**Kick-off: worm gear reducer for small conveyors, mixers and gates**

Machine builders want to drive slow shafts from a standard four-pole motor, with no chain or separate bracket. We plan 20,000 reducers a year, at a factory cost of about 60 dollars each.

**Motor (given)**
- IEC 63 B5, 0.18 kW, 1,400 r/min, 1.25 N·m
- Flange 140 mm, centring spigot 95 mm, four M8 bolts on 115 mm at 45°
- Shaft 11 × 23 mm with a 4 mm key

**Customers' machines (given)**
- Their 25 mm shaft with an 8 mm key passes through a hollow output, 25 H8 and 92 mm long.
- The motor axis runs 50 mm above the output axis, square to it.
- The output axis is 60 mm above the base, and the top is 144 mm above it. Base and top take M8 bolts on 80 × 70 mm.
- The end away from the motor takes M8 bolts 70 mm apart, 64 mm above and 40 mm below the output axis.
- The side faces are 87 mm apart, each with a 70 h8 spigot and four M8 threads on 85 mm at 45°.

**Targets**
- Output speed of 70 r/min, in either direction.
- At least 17 N·m continuously from this motor.
- 65 N·m in jams and shocks, without yield.
- A side load of 2,200 N, acting 30 mm beyond the end of the hollow output.
- Bearing life of 10,000 hours at continuous torque with that side load.
- No more than 155 mm from the motor's face to the far end, since guards stand close.
- No more than 4.5 kg without the motor, so that one fitter can hold it on the shaft.
- Dusty halls up to 40 °C. Oil must not leak onto goods.

Processes and suppliers are open.

**Design reasoning**

**1. Loads at the mesh and at the shaft end**

1,400 to 70 r/min is 20:1. I size the gears for 73 N·m, 12% over the jam torque. For strength I take the side load as 2,500 N, 32 mm beyond the hollow shaft.

The bearing nearest that load sits 29.5 mm from the wheel's middle, and the two are 59 mm apart. It therefore carries 2,500 × 107.5 / 59 = 4,560 N. The gear forces bring this to about 5,700 N.

**2. A 20 mm worm with two starts**

The axes are 50 mm apart, so the two pitch radii must add up to 50.

- *Worm diameter.* A 20 mm worm leaves an 80 mm wheel and a lead angle of 11.3°. With mesh friction of 0.05 the efficiency is about 0.78, which gives 1.25 × 20 × 0.78 = 19.5 N·m. A stiffer 32 mm worm leaves a 68 mm wheel and a 6.1° lead angle. Its efficiency falls to 0.66 and its output to 16.6 N·m, under the target.
- *Starts.* One start on 20 teeth needs module 4, which cuts the worm's root to 10.4 mm. Two starts on 40 teeth need module 2 and leave 15.2 mm.

At 73 N·m the wheel pushes the worm along its axis with 73 / 0.04 = 1,825 N. It also pushes it sideways with about 470 N and away with about 670 N. Bending at the mesh is about 27 N·m, or 27,000 / 345 = 78 MPa at the root. The worm bends about 0.02 mm over its 91.5 mm span. The 10.4 mm root would bend more than four times as far.

Backlash of 0.16 mm is taken off the worm's thread.

**3. Bronze only where the worm rubs**

Sliding steel on iron would scuff, so the teeth are tin bronze CuSn12. A hub of the same bronze would add about 0.85 kg of costly metal, so the hub is ductile iron and the teeth sit on a ring 16 mm wide.

The ring has a 54 mm bore, shrunk on with 0.08 mm of interference against a collar. Hot oil loosens the grip, so an 8 × 7 × 20 key can carry all the torque: 73 / 0.027 = 2,700 N on 11.5 × 3 mm, or 78 MPa. The shrink fit keeps the ring against its collar.

The flanks wrap round the worm. I estimate their mean pressure at 355 MPa, against 425 allowed, still to be tested.

**4. The motor shaft goes inside the worm**

With a coupling, the 23 mm motor shaft, a worm stub of about 20 mm and the seal would take 50 mm before the first bearing. A hollow worm needs 25.5 mm. The coupling would stretch the unit from 140 to about 165 mm, over the limit.

The worm's socket is 11 F7 and starts 3.5 mm behind the motor's face, so 19.5 mm of the motor shaft enters it.

**5. One side opening instead of a split casing**

A casing split through the output axis puts its joint across the bearing seats, and the halves must be bored together. I use a one-piece housing with one 92 mm opening, which passes the 85 mm wheel. A single cover closes it and carries the second output bearing.

The worm comes in from the motor end, 5 mm above its final axis. Its 12 mm tip radius then clears the wheel by 55 − 12 − 42.5 = 0.5 mm.

**6. Thrust both ways, without pinching**

- *Away from the motor:* worm shoulder, 6303 bearing, washer and circlip, housing.
- *Towards the motor:* 6006 bearing, shim, motor flange, six M6 screws at 1,825 / 6 = 304 N each.

The shim is picked to leave the worm 0.05 mm of end play. The output bearings have 0.1 mm between their stops.

The output bearings are 6008. A 35 mm bearing bore would leave only about 1 mm of iron over the corners of the hub's keyway; 40 mm leaves about 3.5 mm.

**7. Light castings that keep oil in and shed heat**

Housing, cover and flange are aluminium A380, about 1.4 kg together. In grey iron they would weigh about 3.7 kg and take the unit to 5.9 kg, over the limit.

The motor's 180 W leaves about 40 W as heat in the mesh, so five fins stand on the drum round the wheel. The chamber has no breather that dust could enter. I therefore design it for 0.35 bar when hot.

**8. How each piece is made at 20,000 a year**

- *Housing:* die cast in two halves and four slides, then machined and powder coated with its seats masked. It needs draft, cored holes and 0.5 mm of stock on machined faces.
- *Side cover and motor flange:* die cast with one pull, turned, drilled and coated.
- *Worm shaft:* 31CrMoV9, turned, threaded, slotted, nitrided and ground on its journals. Nitriding has no quench to distort the thread.
- *Wheel hub:* sand cast round a core, turned, keywayed and ground.
- *Wheel rim:* turned from continuously cast tube and broached; its teeth are milled.
- *Nameplate:* blanked from aluminium strip.
- *Transit plugs:* moulded in LDPE.

**9. Bought parts**

- Bearings: two 6008, one 6006, one 6303
- Lip seals: two 40 × 62 × 7, one 30 × 47 × 7
- End cap 47 × 7; O-rings 87 × 2 and 51 × 2
- Rim key, shim, support washer, circlip
- Eight M5 × 12 and six M6 × 16 screws with locking coat
- M10 × 1 oil plug with copper ring

**10. Order of assembly**

1. Lay the key in the hub, drop on the rim at 180 °C, and press on both output bearings.
2. Slide the wheel into the housing. Fit the cover with its O-ring and eight screws.
3. Press the input bearing on the worm. Pass the worm in over the wheel, lower it into mesh 19.6 mm short of home, and screw it in as the bearing enters its seat.
4. Stand the worm on its socket end. Press on the rear bearing, then fit washer and circlip.
5. Fit the shim, then the flange with its O-ring and six screws.
6. Drive in the three seals, the output pair over a fitting cone, and then the end cap.
7. Fill with 0.15 litre of synthetic oil and fit the plug. Add nameplate and transit plugs.

**11. Check against the brief**

| Target | Verdict |
|---|---|
| 70 r/min, either way | Met: 1,400 × 2 / 40 = 70; thrust is held both ways |
| 17 N·m continuous | To be tested: 19.5 at the mesh, before seal and bearing drag |
| 65 N·m without yield | To be tested: worm and key are lightly stressed, but the flank pressure is an estimate |
| 2,200 N side load | Met: the nearer output bearing sees about 4.2 kN, or 4.9 kN in a jam, against a static rating of about 11 kN |
| 10,000 h bearing life | Met by catalogue ratings. Output: (16.8 / 4.24)³ = 62 million turns, 14,800 h. Worm, with under 0.95 kN on the 6006: (13.2 / 0.95)³ = 2,680 million turns, over 30,000 h |
| Motor and machine interfaces | Met as drawn: motor recess 95, holes on 115, socket 11; output bore 25 H8 × 92, sides 87 apart with 70 h8 spigots and M8 on 85, base and top holes on 80 × 70, end holes 70 apart at +64 and −40; the base and top stay as cast, so the 60 and 144 mm heights are to be measured |
| 155 mm long | Met: 140 mm |
| 4.5 kg | Met: about 3.6 kg |
| 40 °C halls, dust, no leaks | To be tested, in each mounting position |
| 60 dollars | Missed while the rim's teeth are milled: 100 minutes at even 40 dollars an hour is 67 dollars. Not costed with a hob; die castings and the iron hub under a bronze ring serve it |

**Weak spots**

- Milling the rim's teeth takes an estimated 100 minutes, or some 33,000 machine hours a year. A hob made for this worm is the first tool to buy, and the 60 dollars stay open until the unit is costed with it.
- The drive does not lock itself. A raised load needs a brake motor, and the brief names no brake. I must ask the buyer whether any gate has to hold its load.
- At a steady 73 N·m the worm's thrust bearing would last only about 2,000 hours, by estimate. That torque is for peaks.
- The worm's two seats are bored from opposite ends, so their alignment depends on how the casting is located. Both must be bored in one clamping.

design.py (build123d, millimetres) builds the pieces and their assembly, and ends with product, the parts list, where each made piece names the folder of its shop programs. Its other words: bodies: what moves as one, the first standing still; joins: how the copies of a body hold; joints: a tree, each at 0 in the pose drawn; holds_by: the pair that keeps a setting, or hand, or load; loose: taken away before the rest moves; flexible: thin and springy; couples: gears, screws, belts and cables; order: each copy with the way it comes from, and how far; show: about six seconds of the product at work; stands: false if it is held, hung or bolted down; mounted: what a wall, door or bench holds; yearly: how many are made in a year; spec: the ratings, loads, sizes and flows of such a product; lead: screwed in along its way; fills: oil, gas, sand, potting or vacuum in a vessel, not drawn; tolerances: datums, sizes and fits that matter, by piece. Part 1 of 2:

FILE: design.py
"""Worm gear reducer, size 050, 20:1, with an IEC 63 B5 motor flange."""
from functools import cache
from math import asin, cos, degrees, hypot, pi, radians, sin, sqrt, tan

from build123d import *


# Places along the worm (x), along the output (y) and upward (z) count from the middle of the wheel.
CENTRES = 50
HALF, TOP, SIDE = 60, 84, 42.5  # to base and ends, to the top, to the sides of the pads
STOCK, DRAFT, DRILL_POINT = 0.5, 1.5, 140

# Housing frames (worm box 050: 8.5 fixings on 80 x 70 in base and top, on 104 x 70 in the rear end; the motor end has the lower pair)
RELIEF = 1.5  # the frames lie this far under their pads
END, FRAME_Y, DECK = HALF - RELIEF, SIDE - RELIEF, TOP - RELIEF
PAD, PAD_IN, FOOT, POST = 30, 24.5, 7, 6.5
FIX_D, FIX_Y, FIX_X, FIX_LOW, FIX_HIGH = 8.5, 35, 40, -40, 64
HOLLOW, HOLLOW_Y, HOLLOW_IN, HOLLOW_DEPTH, POST_MARK = 10, 33, 9, 4, (7, 8)  # coring of pads, posts and rails
WEB_TOP, WEB_LOW, WEB_BEVEL = 14, 21, (9, 5.5)
DRUM_R, DRUM_FACE = 49.5, 25
CHANNEL_Y, CHANNEL_X, CHANNEL_LOW, CHANNEL_TOP = 17.5, 49, 53.5, 31
FINS, FIN_PITCH, FIN_T, FIN_OUT, FIN_CORNER, FIN_KNEE, FIN_TOP = 5, 9, 1.6, 55, 6, -33, 9
TOP_FINS_L, TOP_GROOVE_W, TOP_GROOVE_DEPTH, TRAY_X, TRAY, TRAY_DEPTH = 58, 7, 3, 44, (24, 43), 4
RIB_T, RIB_Y, RIBS = 2.6, 33, [(50, 20), (40, 29), (30, 39), (20, 45)]  # height and inner end of each rib
TUNNEL_R, TUNNEL_RIB_Z, TUNNEL_RIB_Y = 23.5, 60, 25
REAR_BOSS_R, REAR_BOSS_X, EAR_CIRCLE, EAR_R, EAR_HOLE, EAR_DEPTH = 27, 30, 60, 5.8, 5, 9
INPUT_FACE, INPUT_BOSS_R, INPUT_BOSS_X, LUG_R, LUG_END = -61, 31.5, -35, 5.5, -41.5
PLATE, PLATE_T, PLATE_R, PLATE_X, PLATE_SEAT = (36, 28), 0.5, 1, 50.5, (45, 30)
SPARE_BOSS_Y, SPARE_BOSS_R = -13.5, 5.5  # under the drum, for a drain that is not drilled
CHAMBER_R, TUNNEL_IN = 45.5, 17.5
OIL_X, OIL_FACE, OIL_SPOT, OIL_D, OIL_PITCH = -20, 75.5, 16, 10, 1  # DIN 908 M10 x 1 port

# Side faces (worm box 050: 87 apart, spigots 70 h8, four M8 on 85)
STAR_FACE, SPIGOT_D, SPIGOT_EDGE, HUB_END, SIDE_CIRCLE, SIDE_SINK = 43.5, 69.98, 0.3, 46, 85, 9
STAR_R, STAR_POINTS, STAR_WALL, STAR_RING_R, STAR_EAR_W, VALLEY_R, VALLEY_AT = 50, 8, 2.7, 37, 14, 17.5, 60

# Holes for bottoming taps: thread, pitch, tapped depth, drilled depth
SIDE_TAP, FLANGE_TAP, COVER_TAP = (8, 1.25, 10, 12), (6, 1, 12, 14), (5, 0.8, 8.8, 10.1)
SIDE_CORE, FLANGE_CORE, COVER_CORE = 6, 4.5, 3.6  # the threads are drilled from cored holes

# Bearings, seals and rings: bore, outside, width
OUT_BEARING, IN_BEARING, REAR_BEARING = (40, 68, 15), (30, 55, 13), (17, 47, 14)  # 6008, 6006, 6303
OUT_SEAL, IN_SEAL = (40, 62, 7), (30, 47, 7)
SHIM, WASHER, PLUG_RING = (45, 55, 0.5), (37, 47, 0.5), (10.2, 14, 1)
CLIP_GROOVE_D, CLIP_GROOVE_W, CLIP_T, CAP_W = 49.5, 1.85, 1.75, 7  # DIN 472, bore 47
CORD, GLAND_DEPTH, GLAND_W, GLAND_LAND = 2, 1.5, 2.7, 1.8
LEAD_IN, SEAT_SPARE = 0.6, 0.5  # a bore runs on past its bearing or spigot
SEAL_ANGLE, SEAL_GRIP, LIP_GRIP = 30, 0.3, 0.4  # lead-in for rubber; seals and end cap are sold oversize, and lips undersize
H7_BORE, H8_BORE, F7_BORE, H7_SHAFT, H11_SHAFT, K6_SHAFT = 0.015, 0.02, 0.025, -0.015, -0.1, 0.01  # ISO 286: each fit is cut to the middle of its band
OUT_SEAT_D, IN_SEAT_D, REAR_SEAT_D = (bearing[1] + H7_BORE for bearing in (OUT_BEARING, IN_BEARING, REAR_BEARING))  # the outer rings slide in
OUT_JOURNAL, IN_JOURNAL, REAR_JOURNAL = (bearing[0] + K6_SHAFT for bearing in (OUT_BEARING, IN_BEARING, REAR_BEARING))
OUT_TRACK, IN_TRACK, TRACK_STEP = OUT_SEAL[0] + H11_SHAFT, IN_SEAL[0] + H11_SHAFT, 0.5  # the bearings pass the seal tracks without scoring them
HUB_SHOULDER, IN_SHOULDER, REAR_SHOULDER = 22, -41.5, 36.5
OUT_STOP, IN_STOP = HUB_SHOULDER + OUT_BEARING[2], IN_SHOULDER - IN_BEARING[2]
COVER_STOP = OUT_STOP + 0.1  # the cover seats on its joint face before it can pinch the bearings
CLIP_X = REAR_SHOULDER + REAR_BEARING[2] + WASHER[2]
UNDERCUT_W, UNDERCUT_DEPTH, UNDERCUT_R, UNDERCUT_RAMP = 2, 0.2, 0.4, 0.75  # DIN 509 E run-out for the grinding wheel

# Side cover
COVER_FACE, COVER_T, COVER_R, COVER_SPIGOT, COVER_WALL, COVER_RECESS = 30, 5, 50.7, 92, 4, 6
COVER_SCREWS, COVER_CIRCLE, COVER_LUG_R, COVER_HOLE, COVER_SPOT = 8, 101, 5, 5.5, 10
COVER_SEAT_D, SCREW_SEAT = COVER_SPIGOT + H7_BORE, COVER_FACE + COVER_T - STOCK  # the heads bear on bare spot faces
COVER_SCREW, FLANGE_SCREW, OIL_PLUG = (5, 12, 8.5, 5, 4), (6, 16, 10, 6, 5), (OIL_D, 8, 14, 3, 5)  # thread, length, head, height, key

# Motor flange (IEC 63 B5: 140 outside, recess 95, four holes on 115); depths count from the motor face
MOTOR_FACE, FLANGE_D, RECESS_D, RECESS_DEPTH, MOTOR_CIRCLE, MOTOR_HOLE = -80, 140, 95, 4, 115, 9
RIM_T, BACK_T, DISH_FLOOR, DISH_R, SEAL_FACE, SEAL_BOSS_R, FLANGE_HUB_R = 8.5, 10.5, 13, 36, 12, 26, 37
SEAL_STOP, SEAL_STOP_R = SEAL_FACE + LEAD_IN + IN_SEAL[2], 21.5  # the seal is pressed to a shoulder
HEAD_ROOM_R, EJECTOR_CIRCLE, EJECTOR_R, EJECTOR_H, EJECTOR_TURN = 5.75, 57, 2, 0.4, 15
FLANGE_SEAT = INPUT_FACE - MOTOR_FACE
FLANGE_END = IN_STOP - SHIM[2] - MOTOR_FACE
CELL_IN, CELL_OUT, CELL_DEPTH, NODE_ANGLE, BOLT_BOSS_R, DOT_R = 51, 67, 6, 15, 11, 2.5
NUT_AF, NUT_FLOOR, NUT_DRAFT = 14.5, 5.5, 5.5  # the pockets close to 13.3, and stop an M8 nut from turning
NOTCH_W, NOTCH_DEPTH, BACK_RIB_R, DISH_RIB_R, DISH_RIB_TOP = 11.5, 2, 65, 43, 7
FLANGE_SCREWS, FLANGE_CIRCLE, FLANGE_HOLE = 6, 65, 6.6

# Gears: a ZA worm and a throated wheel, DIN 3975; the module is axial
STARTS, TEETH, MODULE, FLANK_ANGLE, BACKLASH = 2, 40, 2, 20, 0.16
LEAD, PITCH_R = STARTS * MODULE * pi, TEETH * MODULE / 2
WORM_R = CENTRES - PITCH_R
WORM_TIP, WORM_ROOT, THREAD_L, NECK_R = WORM_R + MODULE, WORM_R - 1.2 * MODULE, 32, 7.5
THREAD_FLOOR = LEAD / STARTS / 2 + BACKLASH - 2 * (WORM_R - WORM_ROOT) * tan(radians(FLANK_ANGLE))
RIM_R, RIM_W, RIM_CHAMFER, THROAT_R = 42.5, 16, 1.5, WORM_R - MODULE
FLANK_OVER, ROOT_ROUND = 0.4, 0.7  # the wheel's flanks run on past the worm's tip, into a root this deep for its half width

RIM_BORE, SHRINK_FIT, COLLAR_R, COLLAR_BACK, RIM_SEAT_END = 54, 0.08, 30, -12, 15
RIM_KEY, RIM_KEY_AT, KEY_IN_HUB, KEY_IN_RIM = (20, 8, 7), 2.5, 4, 3.3  # DIN 6885 A 8 x 7 x 20

# Worm shaft (IEC 63 motor shaft: 11 x 23, key 4)
WORM_START, WORM_END, WORM_TURN, WORM_NOSE = -76.5, REAR_SHOULDER + REAR_BEARING[2], 45, (1, 2.5)
SOCKET_D, SOCKET_DEPTH, SOCKET_KEY, SOCKET_OVER_KEY = 11, 22.5, 4, 12.8
SOCKET_DRILL, SOCKET_RELIEF_D, SOCKET_RELIEF_W = 10.5, 15.4, 3  # run-out for the slotting tool
IN_COLLAR_R, COLLAR_W, COLLAR_RAMP = 17.25, 2.5, 5
REAR_COLLAR_R, REAR_COLLAR_W = 11, 0.5  # small enough to be past the wheel before the input bearing enters its seat

# Hollow output (worm box 050: bore 25 H8, key 8, two lands of 30)
BORE_D, BORE_KEY, BORE_OVER_KEY, BORE_LAND, HUB_NOSE = 25, 8, 28.3, 30, (0.5, 1)
BORE_RELIEF_R, HUB_BODY_R = 16.5, 23
WHEEL_TURN = (16 * 360 + WORM_TURN * STARTS) / TEETH  # whole teeth, and what the worm's turn adds
PLUG_D, PLUG_WALL, PLUG_DEPTH = 36.5, 1.2, 6
PLUG_PLAY, PLUG_RIBS, PLUG_RIB_R, PLUG_GRIP = 0.2, 6, 0.6, 0.3  # the cup has play, and its ribs crush in the bore

ALONG = Plane.YZ.shift_origin((0, 0, CENTRES))  # z runs along the worm, away from the motor
NEAR, FAR = Plane.XZ, Plane((0, 0, 0), x_dir=(-1, 0, 0), z_dir=(0, 1, 0))  # z runs out of each side
KEY_FLOOR = Plane((RIM_BORE / 2 - KEY_IN_HUB, 0, RIM_KEY_AT), x_dir=(0, 0, 1), z_dir=(1, 0, 0))  # on the hub
SIDE_HOLES = PolarLocations(SIDE_CIRCLE / 2, 4, 45).locations
EAR_HOLES = PolarLocations(EAR_CIRCLE / 2, 4, 45).locations
MOTOR_HOLES = PolarLocations(MOTOR_CIRCLE / 2, 4, 45).locations
FLANGE_HOLES = PolarLocations(FLANGE_CIRCLE / 2, FLANGE_SCREWS).locations
COVER_HOLES = PolarLocations(COVER_CIRCLE / 2, COVER_SCREWS, 180 / COVER_SCREWS).locations
TOP_HOLES = GridLocations(2 * FIX_X, 2 * FIX_Y, 2, 2).locations
BOTH, CUT = (-1, 1), Mode.SUBTRACT
CAST_REAR, CAST_FRONT = HALF + STOCK, INPUT_FACE - STOCK


def lean(depth, angle=DRAFT):
    return depth * tan(radians(angle))


def turned(*profile):
    """A solid about z through (radius, z) points; a third number rounds that corner."""
    with BuildPart() as part:
        with BuildSketch(Plane.XZ) as section:
            Polygon(*[p[:2] for p in profile], align=None)
            for r, z, blend in (p for p in profile if len(p) == 3):
                fillet(section.vertices().sort_by_distance((r, z, 0))[0], blend)
        revolve(axis=Axis.Z)
    return part.part


def boss(r, root, top, angle=DRAFT):
    """A drafted round along z, of radius r at its top."""
    return turned((0, root), (r + lean(abs(top - root), angle), root), (r, top), (0, top))


def pin(d, mouth, floor):
    """A cored hole along z, of diameter d at its mouth."""
    return boss(d / 2 - lean(abs(floor - mouth), 2), mouth, floor, 2)


def drafted(plan, amount, angle=DRAFT, blend=0, corner=0):
    """A sketch extruded with walls that lean in; blend rounds its far edges, and corner its points."""
    solids = []
    for face in plan.sketch.faces():
        way = face.normal_at() * amount
        prism = Solid.extrude(Face(face.outer_wire().offset_2d(-corner).offset_2d(corner)) if corner else face, way)
        prism = prism.draft(prism.faces().filter_by(lambda wall: abs(wall.normal_at().dot(way)) < 1e-3), Plane(face.center(), z_dir=way), angle)
        solids.append(prism.fillet(blend, prism.faces().sort_by(Axis((0, 0, 0), way))[-1].edges()) if blend else prism)
    return solids


def drilled(d, depth):
    """A blind hole down from z = 0."""
    return turned((0, 1), (d / 2, 1), (d / 2, -depth), (0, -depth - lean(d / 2, 90 - DRILL_POINT / 2)))


def tap_drill(d, pitch):
    return round(d - pitch + 0.01, 1)


def tapped(d, pitch, depth, drill_depth):
    return drilled(tap_drill(d, pitch), drill_depth) + boss(d / 2, 1, -depth, 0)


def ease(size=LEAD_IN, angle=SEAL_ANGLE):
    """Length of a lead-in along its axis."""
    return size / tan(radians(angle))


def seat(d, mouth, floor, angle=SEAL_ANGLE):
    """A bore along z with a lead-in at its mouth."""
    way = 1 if floor > mouth else -1
    return turned((0, mouth - way), (d / 2 + LEAD_IN, mouth - way), (d / 2 + LEAD_IN, mouth), (d / 2, mouth + way * ease(angle=angle)), (d / 2, floor), (0, floor))


def spigot_outline(d, face, end):
    """From the joint face to the end of a spigot, with an O-ring groove, that goes into a bore of diameter d."""
    r, floor, way = (d + H7_SHAFT) / 2, d / 2 - GLAND_DEPTH, 1 if end > face else -1
    near, far = end - way * (GLAND_LAND + GLAND_W), end - way * GLAND_LAND
    return [(r, face), (r, near), (floor, near), (floor, far), (r, far), (r, end - way * LEAD_IN), (r - LEAD_IN, end)]


def undercut(r, shoulder, way):
    """From a shoulder onto the journal that lies that way."""
    floor, end = r - UNDERCUT_DEPTH, shoulder + way * UNDERCUT_W
    return [(floor, shoulder, UNDERCUT_R), (floor, end - way * UNDERCUT_RAMP), (r, end)]


def star(root, floor):
    """A side face as cast: spigot, ring and four bosses in a scalloped wall, on a disc between root and floor."""
    face = STAR_FACE + STOCK
    valleys = PolarLocations(VALLEY_AT, STAR_POINTS, 180 / STAR_POINTS).locations
    with BuildSketch(Plane.XY.offset(face)) as cells:
        Circle(STAR_R - STAR_WALL)
        Rectangle(2 * VALLEY_R, STAR_R + STAR_WALL, align=(Align.CENTER, Align.MIN))  # the top point is open
        Circle(STAR_RING_R, mode=CUT)
        with Locations(valleys):
            Circle(VALLEY_R + STAR_WALL, mode=CUT)
        with Locations(SIDE_HOLES):
            Rectangle(STAR_R, STAR_EAR_W, mode=CUT)
    valley = turned((0, floor), (VALLEY_R - lean(face - floor), floor, 1), (VALLEY_R, face), (0, face))
    with BuildPart() as part:
        add([boss(STAR_R, root, face), boss(SPIGOT_D / 2 + STOCK, face, HUB_END + STOCK)])
        add([*[place * valley for place in valleys], *drafted(cells, floor - face, corner=1.2), *[hole * pin(SIDE_CORE, face, floor) for hole in SIDE_HOLES]], mode=CUT)
    return part.part


def side_face_cuts():
    """What is machined off a side face: spigot, seal seat and threads."""
    r, out, thread = SPIGOT_D / 2, STAR_R + 1, tapped(*SIDE_TAP) + turned((0, 0), (SIDE_SINK / 2, 0), (0, -ease(SIDE_SINK / 2)))
    return [turned((0, HUB_END), (r - SPIGOT_EDGE, HUB_END), (r, HUB_END - ease(SPIGOT_EDGE)), (r, STAR_FACE), (out, STAR_FACE), (out, HUB_END + 1), (0, HUB_END + 1)),
            seat(OUT_SEAL[1], HUB_END, HUB_SHOULDER), *[Pos(Z=STAR_FACE) * hole * thread for hole in SIDE_HOLES]]


def output_core(mouth):
    """Outline of the cored hole for an output bearing and its seal."""
    bearing, seal, step, end = OUT_BEARING[1] / 2 - STOCK, OUT_SEAL[1] / 2 - STOCK, OUT_STOP - STOCK, HUB_END + STOCK
    return [(bearing, mouth), (bearing - lean(step - mouth), step), (seal, step), (seal - lean(end - step), end), (0, end)]


@cache
def side_pocket():
    """The hollow of one frame, deeper above the tunnel than round the drum."""
    wide, low, high, step = 2 * (HALF - POST), FOOT - HALF, TOP - FOOT, WEB_LOW + WEB_BEVEL[1]
    with BuildSketch(Plane.XY.offset(step)) as upper:
        with Locations((0, high - lean(SIDE - step))):
            RectangleRounded(wide - 2 * lean(SIDE - step), high - CENTRES, 2, align=(Align.CENTER, Align.MAX))
    with BuildPart() as part:
        for depth, (across, up) in ((SIDE, (0, 0)), (step, (0, 0)), (WEB_LOW, WEB_BEVEL)):
            with BuildSketch(Plane.XY.offset(depth)):
                with Locations((0, (low + high) / 2)):
                    RectangleRounded(wide - 2 * (lean(SIDE - depth) + across), high - low - 2 * (lean(SIDE - depth) + up), 2)
        loft(ruled=True)
        add(drafted(upper, WEB_TOP - step, blend=1))
    return part.part


def channel():
    """The trough between the frames, down both ends and under the drum, with the fins left standing."""
    reach, cut = 2 * HALF, FIN_OUT - FIN_CORNER
    corner = hypot(FIN_OUT, FIN_OUT)
    slope = lean(corner - DRUM_R, 1.2)
    flare = lambda start: [(start, -CHANNEL_Y), (END, -PAD_IN), (reach, -PAD_IN), (reach, PAD_IN), (END, PAD_IN), (start, CHANNEL_Y)]
    with BuildPart() as fins:
        with Locations(*[(0, 0, (k - FINS // 2) * FIN_PITCH) for k in range(FINS)]):
            add(turned((DRUM_R - 1, -FIN_T / 2 - slope), (corner, -FIN_T / 2), (corner, FIN_T / 2), (DRUM_R - 1, FIN_T / 2 + slope)))
        with BuildSketch() as outline:
            Polygon((-FIN_OUT / 2, FIN_TOP + FIN_OUT / 2), (-FIN_OUT, FIN_TOP), (-FIN_OUT, -cut), (-cut, -FIN_OUT), (cut, -FIN_OUT), (FIN_OUT, -cut), (FIN_OUT, FIN_KNEE), (0, FIN_OUT + FIN_KNEE), align=None)
            fillet(outline.vertices().filter_by_position(Axis.Y, -FIN_OUT, FIN_KNEE), 3)
        extrude(amount=SIDE, both=True, mode=Mode.INTERSECT)
    with BuildPart() as part:
        add(turned((DRUM_R, -CHANNEL_Y), (corner, -CHANNEL_Y - slope), (corner, CHANNEL_Y + slope), (DRUM_R, CHANNEL_Y)))
        with BuildSketch(Plane.XZ):
            Polygon(*flare(CHANNEL_X), align=None)
            mirror(about=Plane.YZ)
        with BuildSketch(Plane.YZ):
            Polygon(*flare(CHANNEL_LOW), align=None, rotation=180)
        extrude(amount=reach, both=True)
        split(bisect_by=Plane.XZ.offset(-CHANNEL_TOP))
        add([fins.part, boss(DRUM_R, -SIDE, SIDE, 0)], mode=CUT)
    return part.part


def bolt_slots():
    """Open slots for the bolts in the base and in the rear feet."""
    r, run = FIX_D / 2, SIDE - FIX_Y + 1
    with BuildPart() as slot:
        with BuildSketch():
            with BuildLine():
                Polyline((-r, 0), (-r - lean(run, 3), run), (r + lean(run, 3), run), (r, 0))
                ThreePointArc((r, 0), (0, -r), (-r, 0))
            make_face()
        extrude(amount=FOOT + 1)
    base = [Plane((x * FIX_X, s * FIX_Y, -HALF), x_dir=(s, 0, 0), z_dir=(0, 0, 1)) for x in BOTH for s in BOTH]
    rear = [Plane((CAST_REAR, s * FIX_Y, FIX_LOW), x_dir=(0, 0, s), z_dir=(-1, 0, 0)) for s in BOTH]
    return [place * slot.part for place in base + rear]


def end_coring(pad_face):
    """Hollows in the four pads and grooves in the two posts of one end."""
    with BuildSketch(Plane.YZ.offset(pad_face)) as pads:
        with Locations(*[(s * HOLLOW_Y, z) for s in BOTH for z in (HOLLOW_IN - HALF, TOP - HOLLOW_IN)]):
            Rectangle(HOLLOW, HOLLOW)
        with Locations(*[(s * FIX_Y, z) for s in BOTH for z in (FIX_LOW, FIX_HIGH)]):
            Circle(FIX_D / 2 + 3, mode=CUT)
        fillet(pads.vertices(), 1)
    with BuildSketch(Plane.YZ.offset(END)) as posts:
        with Locations(*[(s * HOLLOW_Y, (TOP - HALF) / 2) for s in BOTH]):
            RectangleRounded(HOLLOW, TOP + HALF - 2 * PAD - 2, 1.5)
    return drafted(pads, HALF - HOLLOW_DEPTH - pad_face, 4) + drafted(posts, -RELIEF, 20)


def top_coring():
    """Grooves between the top fins, deep over the tunnel; grooves in the rails, a tray, and hollows in the pads."""
    grooves = GridLocations(0, FIN_PITCH, 1, FINS + 1).locations
    with BuildSketch(Plane.XY.offset(DECK)) as deep:
        with Locations(*[Pos(X=INPUT_BOSS_X - 1) * groove for groove in grooves[2:4]]):
            RectangleRounded(TOP_FINS_L / 2 - INPUT_BOSS_X + 1, TOP_GROOVE_W, 1.5, align=(Align.MIN, Align.CENTER))
    with BuildSketch(Plane.XY.offset(DECK)) as shallow:
        with Locations(grooves[:2] + grooves[4:]):
            RectangleRounded(TOP_FINS_L, TOP_GROOVE_W, 1.5)
        with GridLocations(0, 2 * HOLLOW_Y, 1, 2):
            RectangleRounded(TOP_FINS_L, HOLLOW, 1.5)
    with BuildSketch(Plane.XY.offset(DECK)) as tray:
        with Locations((TRAY_X, 0)):
            RectangleRounded(*TRAY, 1.5)
    with BuildSketch(Plane.XY.offset(TOP)) as pads:
        with GridLocations(2 * (HALF - HOLLOW_IN), 2 * HOLLOW_Y, 2, 2):
            RectangleRounded(TOP_GROOVE_W, HOLLOW, 1)
    return [*drafted(deep, CENTRES + TUNNEL_R - DECK, 3, 0.8), *drafted(tray, -TRAY_DEPTH, 10, 0.8),
            *drafted(shallow, -TOP_GROOVE_DEPTH, 10, 0.8), *drafted(pads, -TOP_GROOVE_DEPTH, 10)]


def tunnel():
    """Along z: the worm's tunnel, with a boss for each bearing, lugs for the flange screws and ears round the end cap."""
    lug = turned((0, CAST_FRONT), (LUG_R, CAST_FRONT), (LUG_R + 0.3, LUG_END - 0.5, 3), (0, LUG_END))
    with BuildPart() as part:
        add(turned((0, CAST_FRONT), (INPUT_BOSS_R, CAST_FRONT), (INPUT_BOSS_R + 0.5, INPUT_BOSS_X - 1, 4), (TUNNEL_R, INPUT_BOSS_X, 2), (TUNNEL_R, REAR_BOSS_X, 2),
                   (REAR_BOSS_R + lean(CAST_REAR - REAR_BOSS_X), REAR_BOSS_X + 2, 2), (REAR_BOSS_R, CAST_REAR), (0, CAST_REAR)))
        add([hole * lug for hole in FLANGE_HOLES])
        add([ear * boss(EAR_R, END - 1 if ear.position.Y > 0 else REAR_SHOULDER, CAST_REAR) for ear in EAR_HOLES])
        with Locations((0, TOP - PAD - CENTRES, END - 1)):  # joins the ring and upper ears to the pads
            Box(2 * PAD_IN + 2, EAR_HOLES[0].position.Y + CENTRES + PAD - TOP, CAST_REAR - END + 1, align=(Align.CENTER, Align.MIN, Align.MIN))
    return part.part


def ribs():
    """Ribs from the posts to the drum and along the tunnel, and backing for the holes in the upper ears."""
    with BuildSketch(NEAR.offset(WEB_LOW - 1)) as short:
        for z, start in RIBS:
            with Locations(*[(s * (start + HALF - POST + 2) / 2, z) for s in BOTH]):
                SlotOverall(HALF - POST + 2 - start, RIB_T)
    with BuildSketch(NEAR.offset(WEB_TOP - 1)) as long:
        with Locations(((INPUT_BOSS_X + REAR_BOSS_X) / 2 - 1, TUNNEL_RIB_Z)):
            SlotOverall(REAR_BOSS_X - INPUT_BOSS_X + 1, RIB_T)
    with BuildSketch(NEAR.offset(WEB_TOP - 1)) as backing:
        with Locations((HALF - EAR_DEPTH + 1, CENTRES + EAR_HOLES[0].position.Y)):
            RectangleRounded(EAR_DEPTH, 2 * EAR_R + 2, 2)
    paired = drafted(long, TUNNEL_RIB_Y - WEB_TOP + 1, 2, 0.7) + drafted(backing, REAR_BOSS_R - WEB_TOP + 1)
    return drafted(short, RIB_Y - WEB_LOW + 1, 2, 0.7) + paired + [solid.mirror(NEAR) for solid in paired]


def cover_plan(z):
    with BuildSketch(Plane.XY.offset(z)) as plan:
        Circle(COVER_R)
        with Locations(COVER_HOLES):
            Circle(COVER_LUG_R)
    return plan


@cache
def housing_body():
    """The outside of the housing as cast, with stock on the faces that are machined."""
    with BuildSketch(Plane.YZ.offset(PLATE_X)) as plate_seat:
        Rectangle(*PLATE_SEAT)
    with BuildSketch(Plane.YZ.offset(PLATE_X)) as plate_room:
        Rectangle(PLATE_SEAT[0], PLATE_SEAT[1] - 1)
    with BuildSketch(Plane.YZ.offset(END - RELIEF)) as mark:
        with Locations((-HOLLOW_Y, 0)):
            RectangleRounded(*POST_MARK, 1)
    oil, spare = Pos(OIL_X, 0), Pos(0, SPARE_BOSS_Y)
    with BuildPart() as part:
        with BuildSketch(NEAR):
            with Locations((0, (DECK - END) / 2)):
                RectangleRounded(2 * END, DECK + END, 1)
        extrude(amount=FRAME_Y, both=True)
        for x, length in ((HALF - PAD, PAD + STOCK), (-HALF, PAD)):  # corner pads
            with BuildSketch(Plane.YZ.offset(x)):
                with Locations(*[(s * (PAD_IN + SIDE) / 2, z) for s in BOTH for z in (PAD / 2 - HALF, TOP - PAD / 2)]):
                    RectangleRounded(SIDE - PAD_IN, PAD, 1)
            extrude(amount=length)
        add([NEAR * channel(), NEAR * side_pocket(), FAR * side_pocket(), *bolt_slots(), *top_coring(),
             *end_coring(CAST_REAR), *[Rot(Z=180) * hollow for hollow in end_coring(HALF)]], mode=CUT)
        add([ALONG * tunnel(), NEAR * star(WEB_LOW - 1, DRUM_FACE), *ribs(), *drafted(plate_seat, CHAMBER_R - STOCK - PLATE_X, -DRAFT),
             FAR * drafted(cover_plan(COVER_FACE + STOCK), WEB_LOW - 1 - COVER_FACE, -DRAFT)[0],
             oil * boss(OIL_SPOT / 2 + 2, CENTRES + TUNNEL_R - 1, DECK), spare * boss(SPARE_BOSS_R, 2 - DRUM_R, -FIN_OUT - 1)])
        add([*drafted(plate_room, END - PLATE_X, -2), *drafted(mark, -1, 10), spare * boss(SPARE_BOSS_R / 2, -END, -DRUM_R, 5),
             oil * boss(OIL_SPOT / 2 - STOCK, DECK, OIL_FACE + STOCK, 3), oil * pin(OIL_D - 2, DECK, CENTRES + TUNNEL_IN + 2.5)], mode=CUT)
    return part.part


def housing_cores():
    """The wheel chamber, drawn to the far side, and the tunnel's halves, drawn to the ends, each with its pins"""
    mouth, big, small, wide = COVER_FACE + STOCK, IN_BEARING[1] / 2 - STOCK, REAR_BEARING[1] / 2 - STOCK, TUNNEL_IN + lean(REAR_SHOULDER, 1)
    relief, relief_end = big - 3, IN_SHOULDER + COLLAR_W  # room for the worm's collar, and for oil to reach the bearing
    chamber = turned((0, -mouth), (CHAMBER_R, -mouth), (CHAMBER_R - lean(mouth + WEB_LOW, 1), WEB_LOW, 2), *output_core(WEB_LOW))
    front = turned((0, CAST_FRONT), (big, CAST_FRONT), (big - lean(IN_SHOULDER - CAST_FRONT), IN_SHOULDER), (relief, IN_SHOULDER), (relief - 0.2, relief_end, 1),
                   (wide, relief_end + 3), (TUNNEL_IN, 0), (0, 0))
    rear = turned((0, 0), (TUNNEL_IN, 0), (wide, REAR_SHOULDER), (small - lean(CAST_REAR - REAR_SHOULDER), REAR_SHOULDER), (small, CAST_REAR), (0, CAST_REAR))
    return ([NEAR * chamber, *[FAR * hole * pin(COVER_CORE, mouth, COVER_FACE - COVER_TAP[2]) for hole in COVER_HOLES]],
            [ALONG * front, *[ALONG * hole * pin(FLANGE_CORE, CAST_FRONT, INPUT_FACE + FLANGE_TAP[3]) for hole in FLANGE_HOLES]],
            [ALONG * rear, *[ALONG * ear * pin(EAR_HOLE, CAST_REAR, HALF - EAR_DEPTH * (1 if ear.position.Y > 0 else 2)) for ear in EAR_HOLES]])


def make_housing():
    cover_tap, flange_tap = tapped(*COVER_TAP), Rot(X=180) * tapped(*FLANGE_TAP)
    fixing, groove = boss(FIX_D / 2, FOOT + 1, -FOOT - 1, 0), CLIP_X + CLIP_T
    near = [*side_face_cuts(), seat(OUT_SEAT_D, WEB_LOW, OUT_STOP)]
    far = [seat(COVER_SEAT_D, COVER_FACE, HUB_SHOULDER - SEAT_SPARE), *[Pos(Z=COVER_FACE) * hole * cover_tap for hole in COVER_HOLES],
           *drafted(cover_plan(COVER_FACE + 1), -1, -20)]
    along = [boss(2 * TOP, HALF + 1, HALF, 0), boss(2 * TOP, INPUT_FACE - 1, INPUT_FACE, 0), boss(CLIP_GROOVE_D / 2, groove, groove - CLIP_GROOVE_W, 0),
             seat(IN_SEAT_D, INPUT_FACE, IN_SHOULDER + SEAT_SPARE), seat(REAR_SEAT_D, HALF, REAR_SHOULDER - SEAT_SPARE),
             *[Pos(Z=INPUT_FACE) * hole * flange_tap for hole in FLANGE_HOLES],
             *[Pos(s * FIX_Y, z - CENTRES, x) * fixing for s in BOTH for x, z in ((HALF, FIX_HIGH), (-HALF, FIX_LOW))]]
    top = [*[Pos(Z=TOP) * hole * fixing for hole in TOP_HOLES], Pos(OIL_X, 0) * (boss(OIL_SPOT / 2, TOP, OIL_FACE, 0) + boss(OIL_D / 2, OIL_FACE, CENTRES, 0))]
    with BuildPart() as part:
        add(housing_body())
        for cores in housing_cores():
            add(cores, mode=CUT)
        add([*[NEAR * cut for cut in near], *[FAR * cut for cut in far], *[ALONG * cut for cut in along], *top], mode=CUT)
    return part.part


@cache
def cover_body():
    joint, top, end = COVER_FACE - STOCK, COVER_FACE + COVER_T, HUB_SHOULDER - STOCK
    spigot, hub, slope = COVER_SPIGOT / 2 + STOCK, OUT_BEARING[1] / 2 + COVER_WALL, lean(COVER_RECESS, 3)
    inside, floor = spigot - STOCK - COVER_WALL, HUB_SHOULDER + COVER_RECESS
    with BuildPart() as part:
        add([*drafted(cover_plan(joint), top - joint), star(top - 1, top),
             turned((0, joint), (spigot + lean(joint - end), joint), (spigot, end), (inside, end), (inside - slope, floor, 1), (hub, floor, 1), (hub - slope, end), (0, end))])
    return part.part


def cover_core():
    return turned((0, HUB_SHOULDER - STOCK), *output_core(HUB_SHOULDER - STOCK))


def make_side_cover():
    with BuildPart() as part:
        add(cover_body())
        add([cover_core(), *side_face_cuts(), seat(OUT_SEAT_D, HUB_SHOULDER, COVER_STOP),
             turned((0, 0), (HALF, 0), (HALF, COVER_FACE), *spigot_outline(COVER_SPIGOT, COVER_FACE, HUB_SHOULDER), (0, HUB_SHOULDER))], mode=CUT)
        with Locations(COVER_HOLES):
            Hole(COVER_HOLE / 2, HUB_END)
            add(boss(COVER_SPOT / 2, HUB_END, SCREW_SEAT, 0), mode=CUT)
    return part.part


def flange_ribs(turn, root, way, *edge):
    """Radial ribs that rise one way from root, trimmed to a revolved edge."""
    with BuildSketch(Plane.XY.offset(root)) as plan:
        with PolarLocations((edge[0][0] + edge[1][0]) / 2, FLANGE_SCREWS, turn):
            Rectangle(edge[1][0] - edge[0][0] + 2, RIB_T + 0.5)
    with BuildPart() as part:
        add(drafted(plan, way * (FLANGE_SEAT - RIM_T + 1), 3))
        add(turned(*edge), mode=Mode.INTERSECT)
    return part.part


def flange_cells():
    """The pockets between the lattice ribs of the motor face, and two notches for levering the motor off."""
    at = lambda radius, angle: Vector(radius, 0).rotate(Axis.Z, angle)
    with BuildSketch(Plane.XY.offset(-STOCK)) as cells:
        Circle(CELL_OUT)
        Circle(CELL_IN, mode=CUT)
        for quarter in range(0, 360, 90):
            for s in BOTH:
                node, bolt = at(CELL_OUT, quarter + s * NODE_ANGLE), at(MOTOR_CIRCLE / 2, quarter + s * 45)
                for start in (at(CELL_IN - 1, quarter), bolt):
                    SlotCenterPoint((start + node) / 2, node, RIB_T, mode=CUT)
                with Locations((node + bolt) / 2):
                    Circle(DOT_R, mode=CUT)
        with PolarLocations(CELL_IN + 0.5, 4):
            Circle(DOT_R, mode=CUT)
        with Locations(MOTOR_HOLES):
            Circle(BOLT_BOSS_R, mode=CUT)
    with BuildSketch(Plane.XY.offset(NOTCH_DEPTH)) as floor:
        Rectangle(FLANGE_D, NOTCH_W)
    with BuildSketch(Plane.XY.offset(NOTCH_DEPTH)) as notches:
        with GridLocations(2 * CELL_OUT, 0, 2, 1):
            Rectangle(FLANGE_D - 2 * CELL_OUT + 2, NOTCH_W)
    with BuildPart() as part:
        add(drafted(cells, CELL_DEPTH + STOCK, 3, corner=0.8))
        add(drafted(floor, CELL_DEPTH, -3), mode=CUT)
        add(drafted(notches, -NOTCH_DEPTH - STOCK, -3))
    return part.solids()


@cache
def flange_body():
    r, spigot, hub, end = FLANGE_D / 2, IN_BEARING[1] / 2 + STOCK, FLANGE_SEAT + STOCK, FLANGE_END + STOCK
    with BuildSketch(Plane.XY.offset(BACK_T + 1)) as nuts:
        with Locations(MOTOR_HOLES):
            RegularPolygon(NUT_AF / 2, 6, major_radius=False)
    with BuildPart() as part:
        add(turned((0, -STOCK), (r, -STOCK), (r - lean(RIM_T), RIM_T, 1.5), (RECESS_D / 2, BACK_T, 2), (FLANGE_HUB_R, FLANGE_SEAT - 0.5), (FLANGE_HUB_R - 0.1, hub), (spigot + 0.2, hub), (spigot, end), (0, end)))
        add(flange_ribs(0, RIM_T - 1, 1, (FLANGE_HUB_R, RIM_T), (BACK_RIB_R, RIM_T), (FLANGE_HUB_R, FLANGE_SEAT - 0.5)))
        add(drafted(nuts, NUT_FLOOR - BACK_T - 1, NUT_DRAFT), mode=CUT)
    return part.part


@cache
def flange_core():
    """What is hollow on the motor side: the ribbed dish with its screw seats and ejector pads, the seal's hole and the lattice."""
    recess, bore, step, end = RECESS_D / 2 - STOCK, IN_SEAL[1] / 2 - STOCK, SEAL_STOP - STOCK, FLANGE_END + STOCK
    with BuildPart() as part:
        add(turned((0, -STOCK), (recess, -STOCK), (recess - 0.2, RECESS_DEPTH + 0.5), (DISH_R, DISH_FLOOR, 1), (SEAL_BOSS_R + 0.2, DISH_FLOOR), (SEAL_BOSS_R, SEAL_FACE - STOCK),
                   (bore, SEAL_FACE - STOCK), (bore - lean(step - SEAL_FACE), step), (SEAL_STOP_R, step), (SEAL_STOP_R - lean(end - step), end), (0, end)))
        with Locations(FLANGE_HOLES):
            add(boss(HEAD_ROOM_R, RECESS_DEPTH, DISH_FLOOR, 3))
        add(flange_ribs(180 / FLANGE_SCREWS, DISH_FLOOR + 1, -1, (SEAL_BOSS_R + 1, DISH_FLOOR), (DISH_RIB_R + 2, DISH_FLOOR), (DISH_RIB_R + 2, DISH_RIB_TOP)), mode=CUT)
        with PolarLocations(EJECTOR_CIRCLE / 2, FLANGE_SCREWS, EJECTOR_TURN):
            add(boss(EJECTOR_R, DISH_FLOOR + 1, DISH_FLOOR - EJECTOR_H, 5), mode=CUT)
    return [*part.solids(), *flange_cells()]


def make_motor_flange():
    out, end = FLANGE_HUB_R + 1, FLANGE_END + 1
    with BuildPart() as part:
        add(flange_body())
        add(flange_core(), mode=CUT)
        add([boss(FLANGE_D, -1, 0, 0), seat(RECESS_D + H8_BORE, 0, RECESS_DEPTH, 45), boss(SEAL_BOSS_R + 0.5, SEAL_FACE - 1, SEAL_FACE, 0), seat(IN_SEAL[1], SEAL_FACE, SEAL_STOP),
             turned((0, end), (out, end), (out, FLANGE_SEAT), *spigot_outline(IN_BEARING[1], FLANGE_SEAT, FLANGE_END), (0, FLANGE_END)),
             *[hole * boss(d / 2, -1, end, 0) for holes, d in ((MOTOR_HOLES, MOTOR_HOLE), (FLANGE_HOLES, FLANGE_HOLE)) for hole in holes]], mode=CUT)
    return part.part


def worm_middle():
    """The worm shaft's outside between its two collars."""
    half, ramp, back = THREAD_L / 2, WORM_TIP - NECK_R, REAR_SHOULDER - REAR_COLLAR_W
    return [(IN_COLLAR_R, IN_SHOULDER + COLLAR_W), (NECK_R, IN_SHOULDER + COLLAR_W + COLLAR_RAMP), (NECK_R, -half - ramp), (WORM_TIP, -half),
            (WORM_TIP, half), (NECK_R, half + ramp), (NECK_R, back - REAR_COLLAR_R + NECK_R), (REAR_COLLAR_R, back)]


def make_worm_shaft():
    front, track, rear, floor, over = IN_JOURNAL / 2, IN_TRACK / 2, REAR_JOURNAL / 2, WORM_START + SOCKET_DEPTH, WORM_TIP + 0.5
    mouth = THREAD_FLOOR / 2 + lean(over - WORM_ROOT, FLANK_ANGLE)
    with BuildPart() as turn:
        with BuildSketch(Plane.XZ):
            Polygon((WORM_ROOT, -THREAD_FLOOR / 2), (over, -mouth), (over, mouth), (WORM_ROOT, THREAD_FLOOR / 2), align=None)
        sweep(path=Edge.make_helix(LEAD, LEAD, WORM_R), is_frenet=True)
    with BuildPart() as part:
        add(turned((0, WORM_START), (track - WORM_NOSE[0], WORM_START), (track, WORM_START + WORM_NOSE[1]), (track, IN_STOP - TRACK_STEP), (front, IN_STOP),
                   *undercut(front, IN_SHOULDER, -1)[::-1], (IN_COLLAR_R, IN_SHOULDER), *worm_middle(),
                   (REAR_COLLAR_R, REAR_SHOULDER), *undercut(rear, REAR_SHOULDER, 1), (rear, WORM_END - LEAD_IN), (rear - LEAD_IN, WORM_END), (0, WORM_END)))
        add([seat(SOCKET_D + F7_BORE, WORM_START, floor, 45), boss(SOCKET_RELIEF_D / 2, floor, floor + SOCKET_RELIEF_W, 0), Pos(Z=floor) * Rot(X=180) * drilled(SOCKET_DRILL, SOCKET_RELIEF_W + 1)], mode=CUT)
        with BuildSketch(Plane.XY.offset(WORM_START)):
            Rectangle(SOCKET_OVER_KEY - SOCKET_D / 2, SOCKET_KEY, align=(Align.MIN, Align.CENTER))
        extrude(amount=SOCKET_DEPTH, mode=CUT)
        for start in range(STARTS):
            for k in range(-2, 2):
                add(Pos(Z=k * LEAD) * Rot(Z=start * 360 / STARTS) * turn.part, mode=CUT)
    return part.part


def hub_end():
    """Outline of each end of the hub: bearing shoulder, journal and seal track."""
    journal, track = OUT_JOURNAL / 2, OUT_TRACK / 2
    return [(HUB_BODY_R, HUB_SHOULDER), *undercut(journal, HUB_SHOULDER, 1), (journal, OUT_STOP), (track, OUT_STOP + TRACK_STEP), (track, HUB_END - HUB_NOSE[1]), (track - HUB_NOSE[0], HUB_END)]


def hub_middle():
    """Outline of the collar and the rim's seat."""
    r, face = (RIM_BORE + SHRINK_FIT) / 2, -RIM_W / 2
    return [(HUB_BODY_R, COLLAR_BACK, 0.5), (COLLAR_R, COLLAR_BACK), (COLLAR_R, face), *undercut(r, face, 1),
            (r, RIM_SEAT_END - ease()), (r - LEAD_IN, RIM_SEAT_END), (HUB_BODY_R, RIM_SEAT_END, 0.5)]


def both_halves(outline):
    """A solid about z, alike on both sides of z = 0."""
    end = outline[-1][1]
    return turned((0, -end), *[(r, -z, *blend) for r, z, *blend in outline[::-1]], *outline, (0, end))


def hub_belly(bore_r):
    """Half the outline of the cored relief between the bore's lands; it rises at 45 degrees."""
    start = HUB_END - BORE_LAND + BORE_D / 2
    return [(BORE_RELIEF_R, start - BORE_RELIEF_R), (bore_r, start - bore_r)]


def make_wheel_hub():
    with BuildPart() as part:
        add(turned((0, -HUB_END), *[(r, -z, *blend) for r, z, *blend in hub_end()[::-1]], *hub_middle(), *hub_end(), (0, HUB_END)))
        add([*[seat(BORE_D + H8_BORE, s * HUB_END, 0, 45) for s in BOTH], both_halves(hub_belly(BORE_D / 2))], mode=CUT)
        with BuildSketch():
            Rectangle(BORE_OVER_KEY - BORE_D / 2, BORE_KEY, align=(Align.MIN, Align.CENTER))
        extrude(amount=HUB_END, both=True, mode=CUT)
        with BuildSketch(KEY_FLOOR):
            SlotOverall(*RIM_KEY[:2])
        extrude(amount=RIM_KEY[2], mode=CUT)
    return part.part


def flank_point(side, z, r):
    """The point of a wheel flank, z off the middle plane, that the worm touches at its radius r.
    In that plane the worm is a rack, which touches where its normal passes through the pitch point."""
    depth, screw = sqrt(r * r - z * z), LEAD / (2 * pi)
    along = side * (pi * MODULE / 4 - lean(r - WORM_R, FLANK_ANGLE)) + screw * asin(z / r)
    touch = (depth - WORM_R) / (side * lean(depth / r, FLANK_ANGLE) + screw * z / r ** 2)
    return Vector(CENTRES - depth, touch, z).rotate(Axis.Z, degrees((along - touch) / PITCH_R))


def tooth_space():
    """A gap whose flanks and root wrap round the worm, so that the teeth bear along lines right across the rim."""
    sections, steps = [], [k / 7 for k in range(8)]
    for k in range(-4, 5):
        z = k * (RIM_W + 0.5) / 8
        deep, shallow = WORM_TIP + FLANK_OVER, hypot(z, CENTRES - RIM_R)
        left, right = ([flank_point(side, z, deep + (shallow - deep) * step) for step in steps] for side in BOTH)
        root = (left[0] + right[0]) / 2 + (right[0] - left[0]).rotate(Axis.Z, 90) * ROOT_ROUND / 2
        with BuildLine() as section:
            add([Edge.make_spline(flank, parameters=steps) for flank in (left, right)])
            Line(left[-1], right[-1])
            ThreePointArc(right[0], root, left[0])
        sections.append(section.wire())
    return Solid.make_loft(sections)


def make_wheel_rim():
    gap, bore = tooth_space(), RIM_BORE / 2
    with BuildPart() as part:
        with BuildSketch(Plane.XZ) as section:
            with Locations((bore, 0)):
                Rectangle(RIM_R - bore, RIM_W, align=(Align.MIN, Align.CENTER))
            chamfer(section.vertices().group_by(Axis.X)[-1], RIM_CHAMFER)
            chamfer(section.vertices().group_by(Axis.X)[0], LEAD_IN)
            with Locations((CENTRES, 0)):
                Circle(THROAT_R, mode=CUT)
        revolve(axis=Axis.Z)
        with BuildSketch():
            Rectangle(bore + KEY_IN_RIM, RIM_KEY[1], align=(Align.MIN, Align.CENTER))
        extrude(amount=RIM_W, both=True, mode=CUT)
        with PolarLocations(0, TEETH):
            add(gap, mode=CUT)
    return part.part


def make_transit_plug():
    r, w = (BORE_D - PLUG_PLAY) / 2, PLUG_WALL
    rib = turned((0, 0), (PLUG_RIB_R, 0), (PLUG_RIB_R - 0.04, 2 - PLUG_DEPTH), (0.2, 1 - PLUG_DEPTH), (0, 1 - PLUG_DEPTH))
    with BuildPart() as part:
        add(turned((0, -PLUG_DEPTH), (r - lean(PLUG_DEPTH, 0.5), -PLUG_DEPTH, 1), (r, 0, 0.4), (PLUG_D / 2, 0), (PLUG_D / 2 - lean(w), w, 0.4),
                   (r - w, w, 0.4), (r - w - lean(PLUG_DEPTH), w - PLUG_DEPTH, 0.5), (0, w - PLUG_DEPTH)))
        with PolarLocations((BORE_D + PLUG_GRIP) / 2 - PLUG_RIB_R, PLUG_RIBS):
            add(rib)
    return part.part


def make_nameplate():
    with BuildPart() as part:
        with BuildSketch():
            RectangleRounded(*PLATE, PLATE_R)
        extrude(amount=PLATE_T)
    return part.part


# Bought parts
def make_ring(bore, outside, width, edge=0):
    with BuildPart() as part:
        with BuildSketch():
            Circle(outside / 2)
            Circle(bore / 2, mode=CUT)
        extrude(amount=width)
        if edge:
            chamfer(part.edges().filter_by(GeomType.CIRCLE), edge)
    return part.part


def make_bearing(bore, outside, width):
    """Inner ring with its groove, and outer ring with the row of balls that runs in it."""
    race, pitch, ball = bore + 0.32 * (outside - bore), (bore + outside) / 4, 0.14 * (outside - bore)
    return make_ring(bore, race, width, 0.3) - Pos(Z=width / 2) * Torus(pitch, ball + 0.02), make_ring(race + 0.4, outside, width, 0.3) + Pos(Z=width / 2) * Torus(pitch, ball)


def make_shaft_seal(bore, outside, width):
    """DIN 3760 AS, drawn as sold: into its bore and onto its shaft. The air side lies on z = 0."""
    case = [(0.93, 0), (1, 0.1), (1, 0.9), (0.93, 1), (0.76, 1), (0.72, 0.95), (0.72, 0.28)]
    lips = [(0.3, 0.28), (0.25, 0.42), (0.4, 0.6), (0.4, 0.88), (0.23, 0.95), (0, 0.72), (0.205, 0.28), (0.2, 0.2), (0, 0.1), (0, 0.04), (0.22, 0), (0.4, 0), (0.45, 0.06), (0.5, 0)]
    with BuildPart() as part:
        add(turned(*[((bore + SEAL_GRIP + a * (outside - bore)) / 2, b * width) for a, b in case], *[((bore - LIP_GRIP) / 2 + a * width, b * width) for a, b in lips]))
        with PolarLocations(bore / 2 + 0.39 * (outside - bore), 12):  # moulding marks
            Box(0.15 * (outside - bore), 0.8, 0.8, mode=CUT)
    return part.part


def make_end_cap():
    r = (REAR_BEARING[1] + SEAL_GRIP) / 2
    return turned((0, 0), (r, 0, 0.5), (r, -CAP_W, 0.5), (r - 2, -CAP_W), (r - 2, -2), (0, -2))


def make_rim_key():
    with BuildPart() as part:
        with BuildSketch():
            SlotOverall(*RIM_KEY[:2])
        extrude(amount=RIM_KEY[2])
    return part.part


def make_o_ring(spigot):
    """As it sits, stretched about 2% onto the floor of its groove."""
    with BuildPart() as part:
        Torus(spigot / 2 - GLAND_DEPTH + CORD / 2, CORD / 2)
    return part.part


def make_circlip():
    r = CLIP_GROOVE_D / 2
    with BuildPart() as part:
        with BuildSketch():
            Circle(r)
            with Locations((0, -0.9)):
                Circle(r - 3.5, mode=CUT)
            with Locations((0, 3.6 - r)):
                Rectangle(17, 5.5)
            Circle(r, mode=Mode.INTERSECT)
            Rectangle(7.3, 2 * r, align=(Align.CENTER, Align.MAX), mode=CUT)
            with Locations((-6.2, 4.4 - r), (6.2, 4.4 - r)):
                Circle(1.25, mode=CUT)
        extrude(amount=CLIP_T)
    return part.part


def make_screw(d, length, head, high, key):
    with BuildPart() as part:
        add(turned((0, -length), (d / 2 - 0.6, -length), (d / 2, 0.6 - length), (d / 2, 0), (head / 2, 0), (head / 2, high - 0.5), (head / 2 - 0.5, high), (0, high)))
        with BuildSketch(Plane.XY.offset(high)):
            RegularPolygon(key / 2, 6, major_radius=False)
        extrude(amount=-0.5 * d, mode=CUT)
    return part.part

if __name__ == "__main__":
    body = Pos(Z=HALF)
    along, near, far = (body * plane.location for plane in (ALONG, NEAR, FAR))
    wheel, flange, port = near * Rot(Z=WHEEL_TURN), along * Pos(Z=MOTOR_FACE), body * Pos(OIL_X, 0, OIL_FACE)
    gland = GLAND_LAND + GLAND_W / 2
    out_inner, out_outer = make_bearing(*OUT_BEARING)
    in_inner, in_outer = make_bearing(*IN_BEARING)
    rear_inner, rear_outer = make_bearing(*REAR_BEARING)
    out_seal, plug = make_shaft_seal(*OUT_SEAL), make_transit_plug()
    cover_screw, flange_screw = make_screw(*COVER_SCREW), make_screw(*FLANGE_SCREW)
    assembly = Compound(children=[
        body * make_housing(),  # Housing-1
        far * make_side_cover(),  # Side cover-1
        flange * make_motor_flange(),  # Motor flange-1
        along * Rot(Z=WORM_TURN) * make_worm_shaft(),  # Worm shaft-1
        wheel * make_wheel_hub(),  # Wheel hub-1
        wheel * make_wheel_rim(),  # Wheel rim-1
        wheel * KEY_FLOOR.location * make_rim_key(),  # Rim key-1
        *[side * Pos(Z=HUB_END) * plug for side in (near, far)],  # Transit plug
        body * Plane.YZ.offset(PLATE_X).location * make_nameplate(),  # Nameplate-1
        *[side * Pos(Z=HUB_SHOULDER) * out_inner for side in (near, far)],  # Output bearing inner ring
        *[side * Pos(Z=HUB_SHOULDER) * out_outer for side in (near, far)],  # Output bearing outer ring
        along * Pos(Z=IN_STOP) * in_inner,  # Input bearing inner ring-1
        along * Pos(Z=IN_STOP) * in_outer,  # Input bearing outer ring-1
        along * Pos(Z=REAR_SHOULDER) * rear_inner,  # Rear bearing inner ring-1
        along * Pos(Z=REAR_SHOULDER) * rear_outer,  # Rear bearing outer ring-1
        along * Pos(Z=IN_STOP - SHIM[2]) * make_ring(*SHIM),  # Shim-1
        along * Pos(Z=CLIP_X - WASHER[2]) * make_ring(*WASHER),  # Support washer-1
        along * Pos(Z=CLIP_X) * make_circlip(),  # Circlip-1
        along * Pos(Z=HALF) * make_end_cap(),  # End cap-1
        *[side * Pos(Z=HUB_END - 1) * Rot(X=180) * out_seal for side in (near, far)],  # Output seal
        flange * Pos(Z=SEAL_STOP - IN_SEAL[2]) * make_shaft_seal(*IN_SEAL),  # Input seal-1
        far * Pos(Z=HUB_SHOULDER + gland) * make_o_ring(COVER_SPIGOT),  # Cover O-ring-1
        flange * Pos(Z=FLANGE_END - gland) * make_o_ring(IN_BEARING[1]),  # Flange O-ring-1
        *[far * Pos(Z=SCREW_SEAT) * hole * cover_screw for hole in COVER_HOLES],  # Cover screw
        *[flange * Pos(Z=DISH_FLOOR) * hole * Rot(X=180) * flange_screw for hole in FLANGE_HOLES],  # Flange screw
        port * make_ring(*PLUG_RING),  # Sealing ring-1
        port * Pos(Z=PLUG_RING[2]) * make_screw(*OIL_PLUG),  # Oil plug-1
    ])

BLUE = "#1d4590 paint"  # machined faces are masked and stay bare
WORM_AT, WHEEL_AT = [0, 0, HALF + CENTRES], [0, 0, HALF]
X, Y, Z, MINUS_X, MINUS_Y = [1, 0, 0], [0, 1, 0], [0, 0, 1], [-1, 0, 0], [0, -1, 0]
rings = lambda name, n=1: [f"{name} bearing inner ring-{n}", f"{name} bearing outer ring-{n}"]
put = lambda copies, way, travel: {"put": copies, "from": way, "travel": travel}

product = {
    "name": "Worm gear reducer 050",
    "yearly": 20000,
    "pieces": {
        "Housing": {"folder": "housing", "material": "aluminium A380", "finish": BLUE},
        "Side cover": {"folder": "side_cover", "material": "aluminium A380", "finish": BLUE},
        "Motor flange": {"folder": "motor_flange", "material": "aluminium A380", "finish": BLUE},
        "Worm shaft": {"folder": "worm_shaft", "material": "nitriding steel 31CrMoV9", "finish": "steel"},
        "Wheel hub": {"folder": "wheel_hub", "material": "ductile iron", "finish": "steel"},
        "Wheel rim": {"folder": "wheel_rim", "material": "bronze CuSn12", "finish": "bronze"},
        "Transit plug": {"folder": "transit_plug", "material": "LDPE", "finish": "#f58a35 plastic", "flexible": True},
        "Nameplate": {"folder": "nameplate", "material": "aluminium 1050-H14", "finish": "aluminium"},
        **{f"{name} bearing {ring} ring": {"bought": f"BEARING {number}", "grams": round(share * grams)}  # open, normal clearance; the balls are drawn with the outer ring
           for name, number, grams in (("Output", 6008, 190), ("Input", 6006, 116), ("Rear", 6303, 115)) for ring, share in (("inner", 0.3), ("outer", 0.7))},
        "Rim key": {"bought": "parallel key DIN6885 A 8 x 7 x 20, steel C45", "material": "steel C45", "finish": "steel", "grams": 8},
        # The shim is picked by thickness, to leave the worm 0.05 of end play
        "Shim": {"bought": "shim ring 45 x 55 x 0.5, steel, DIN 988", "material": "steel strip, cold rolled", "finish": "steel", "grams": 3},
        "Support washer": {"bought": "shim ring 37 x 47 x 0.5, steel, DIN 988", "material": "steel strip, cold rolled", "finish": "steel", "grams": 2.6},
        "Circlip": {"bought": "bore circlip DIN 472 47 x 1.75, groove 49.5 x 1.85", "material": "spring steel", "finish": "blackened spring steel", "grams": 6.5},
        # Cap and seals have a steel case under the rubber, and the seals a garter spring
        "End cap": {"bought": "sealing end cap 47 x 7, steel covered in nbr", "material": "rubber", "finish": "#5c5b55 rubber", "grams": 18},
        "Output seal": {"bought": "rotary shaft seal 40 x 62 x 7, type AS, nbr", "material": "rubber", "finish": "#45433f rubber", "grams": 27},
        "Input seal": {"bought": "rotary shaft seal 30 x 47 x 7, type AS, nbr", "material": "rubber", "finish": "#45433f rubber", "grams": 16},
        "Cover O-ring": {"bought": "ORING 87x2", "material": "rubber NBR"},
        "Flange O-ring": {"bought": "ORING 51x2", "material": "rubber NBR"},
        "Cover screw": {"bought": "ISO4762 M5x12", "finish": "yellow zinc steel"},  # 8.8, ordered with a DIN 267-27 locking coat
        "Flange screw": {"bought": "ISO4762 M6x16", "finish": "yellow zinc steel"},  # 8.8, ordered with a DIN 267-27 locking coat
        "Sealing ring": {"bought": "flat sealing ring DIN 7603 10 x 14 x 1, copper, for M10", "material": "copper, annealed", "finish": "copper", "grams": 0.6},
        "Oil plug": {"bought": "screw plug DIN908 M10x1, steel, hexagon socket 5", "material": "mild steel S235", "finish": "zinc steel", "grams": 7.3,
                     "threads": [{"male": True, "d": OIL_D, "pitch": OIL_PITCH, "from": [0, 0, -1.5], "to": [0, 0, -8]}]},
    },
    "bodies": {
        "case": ["Housing-1"],
        "worm": ["Worm shaft-1", "Input bearing inner ring-1", "Rear bearing inner ring-1"],
        "wheel": ["Wheel hub-1", "Wheel rim-1", "Rim key-1", "Output bearing inner ring-1", "Output bearing inner ring-2"],
        "near plug": ["Transit plug-1"],
        "far plug": ["Transit plug-2"],
    },
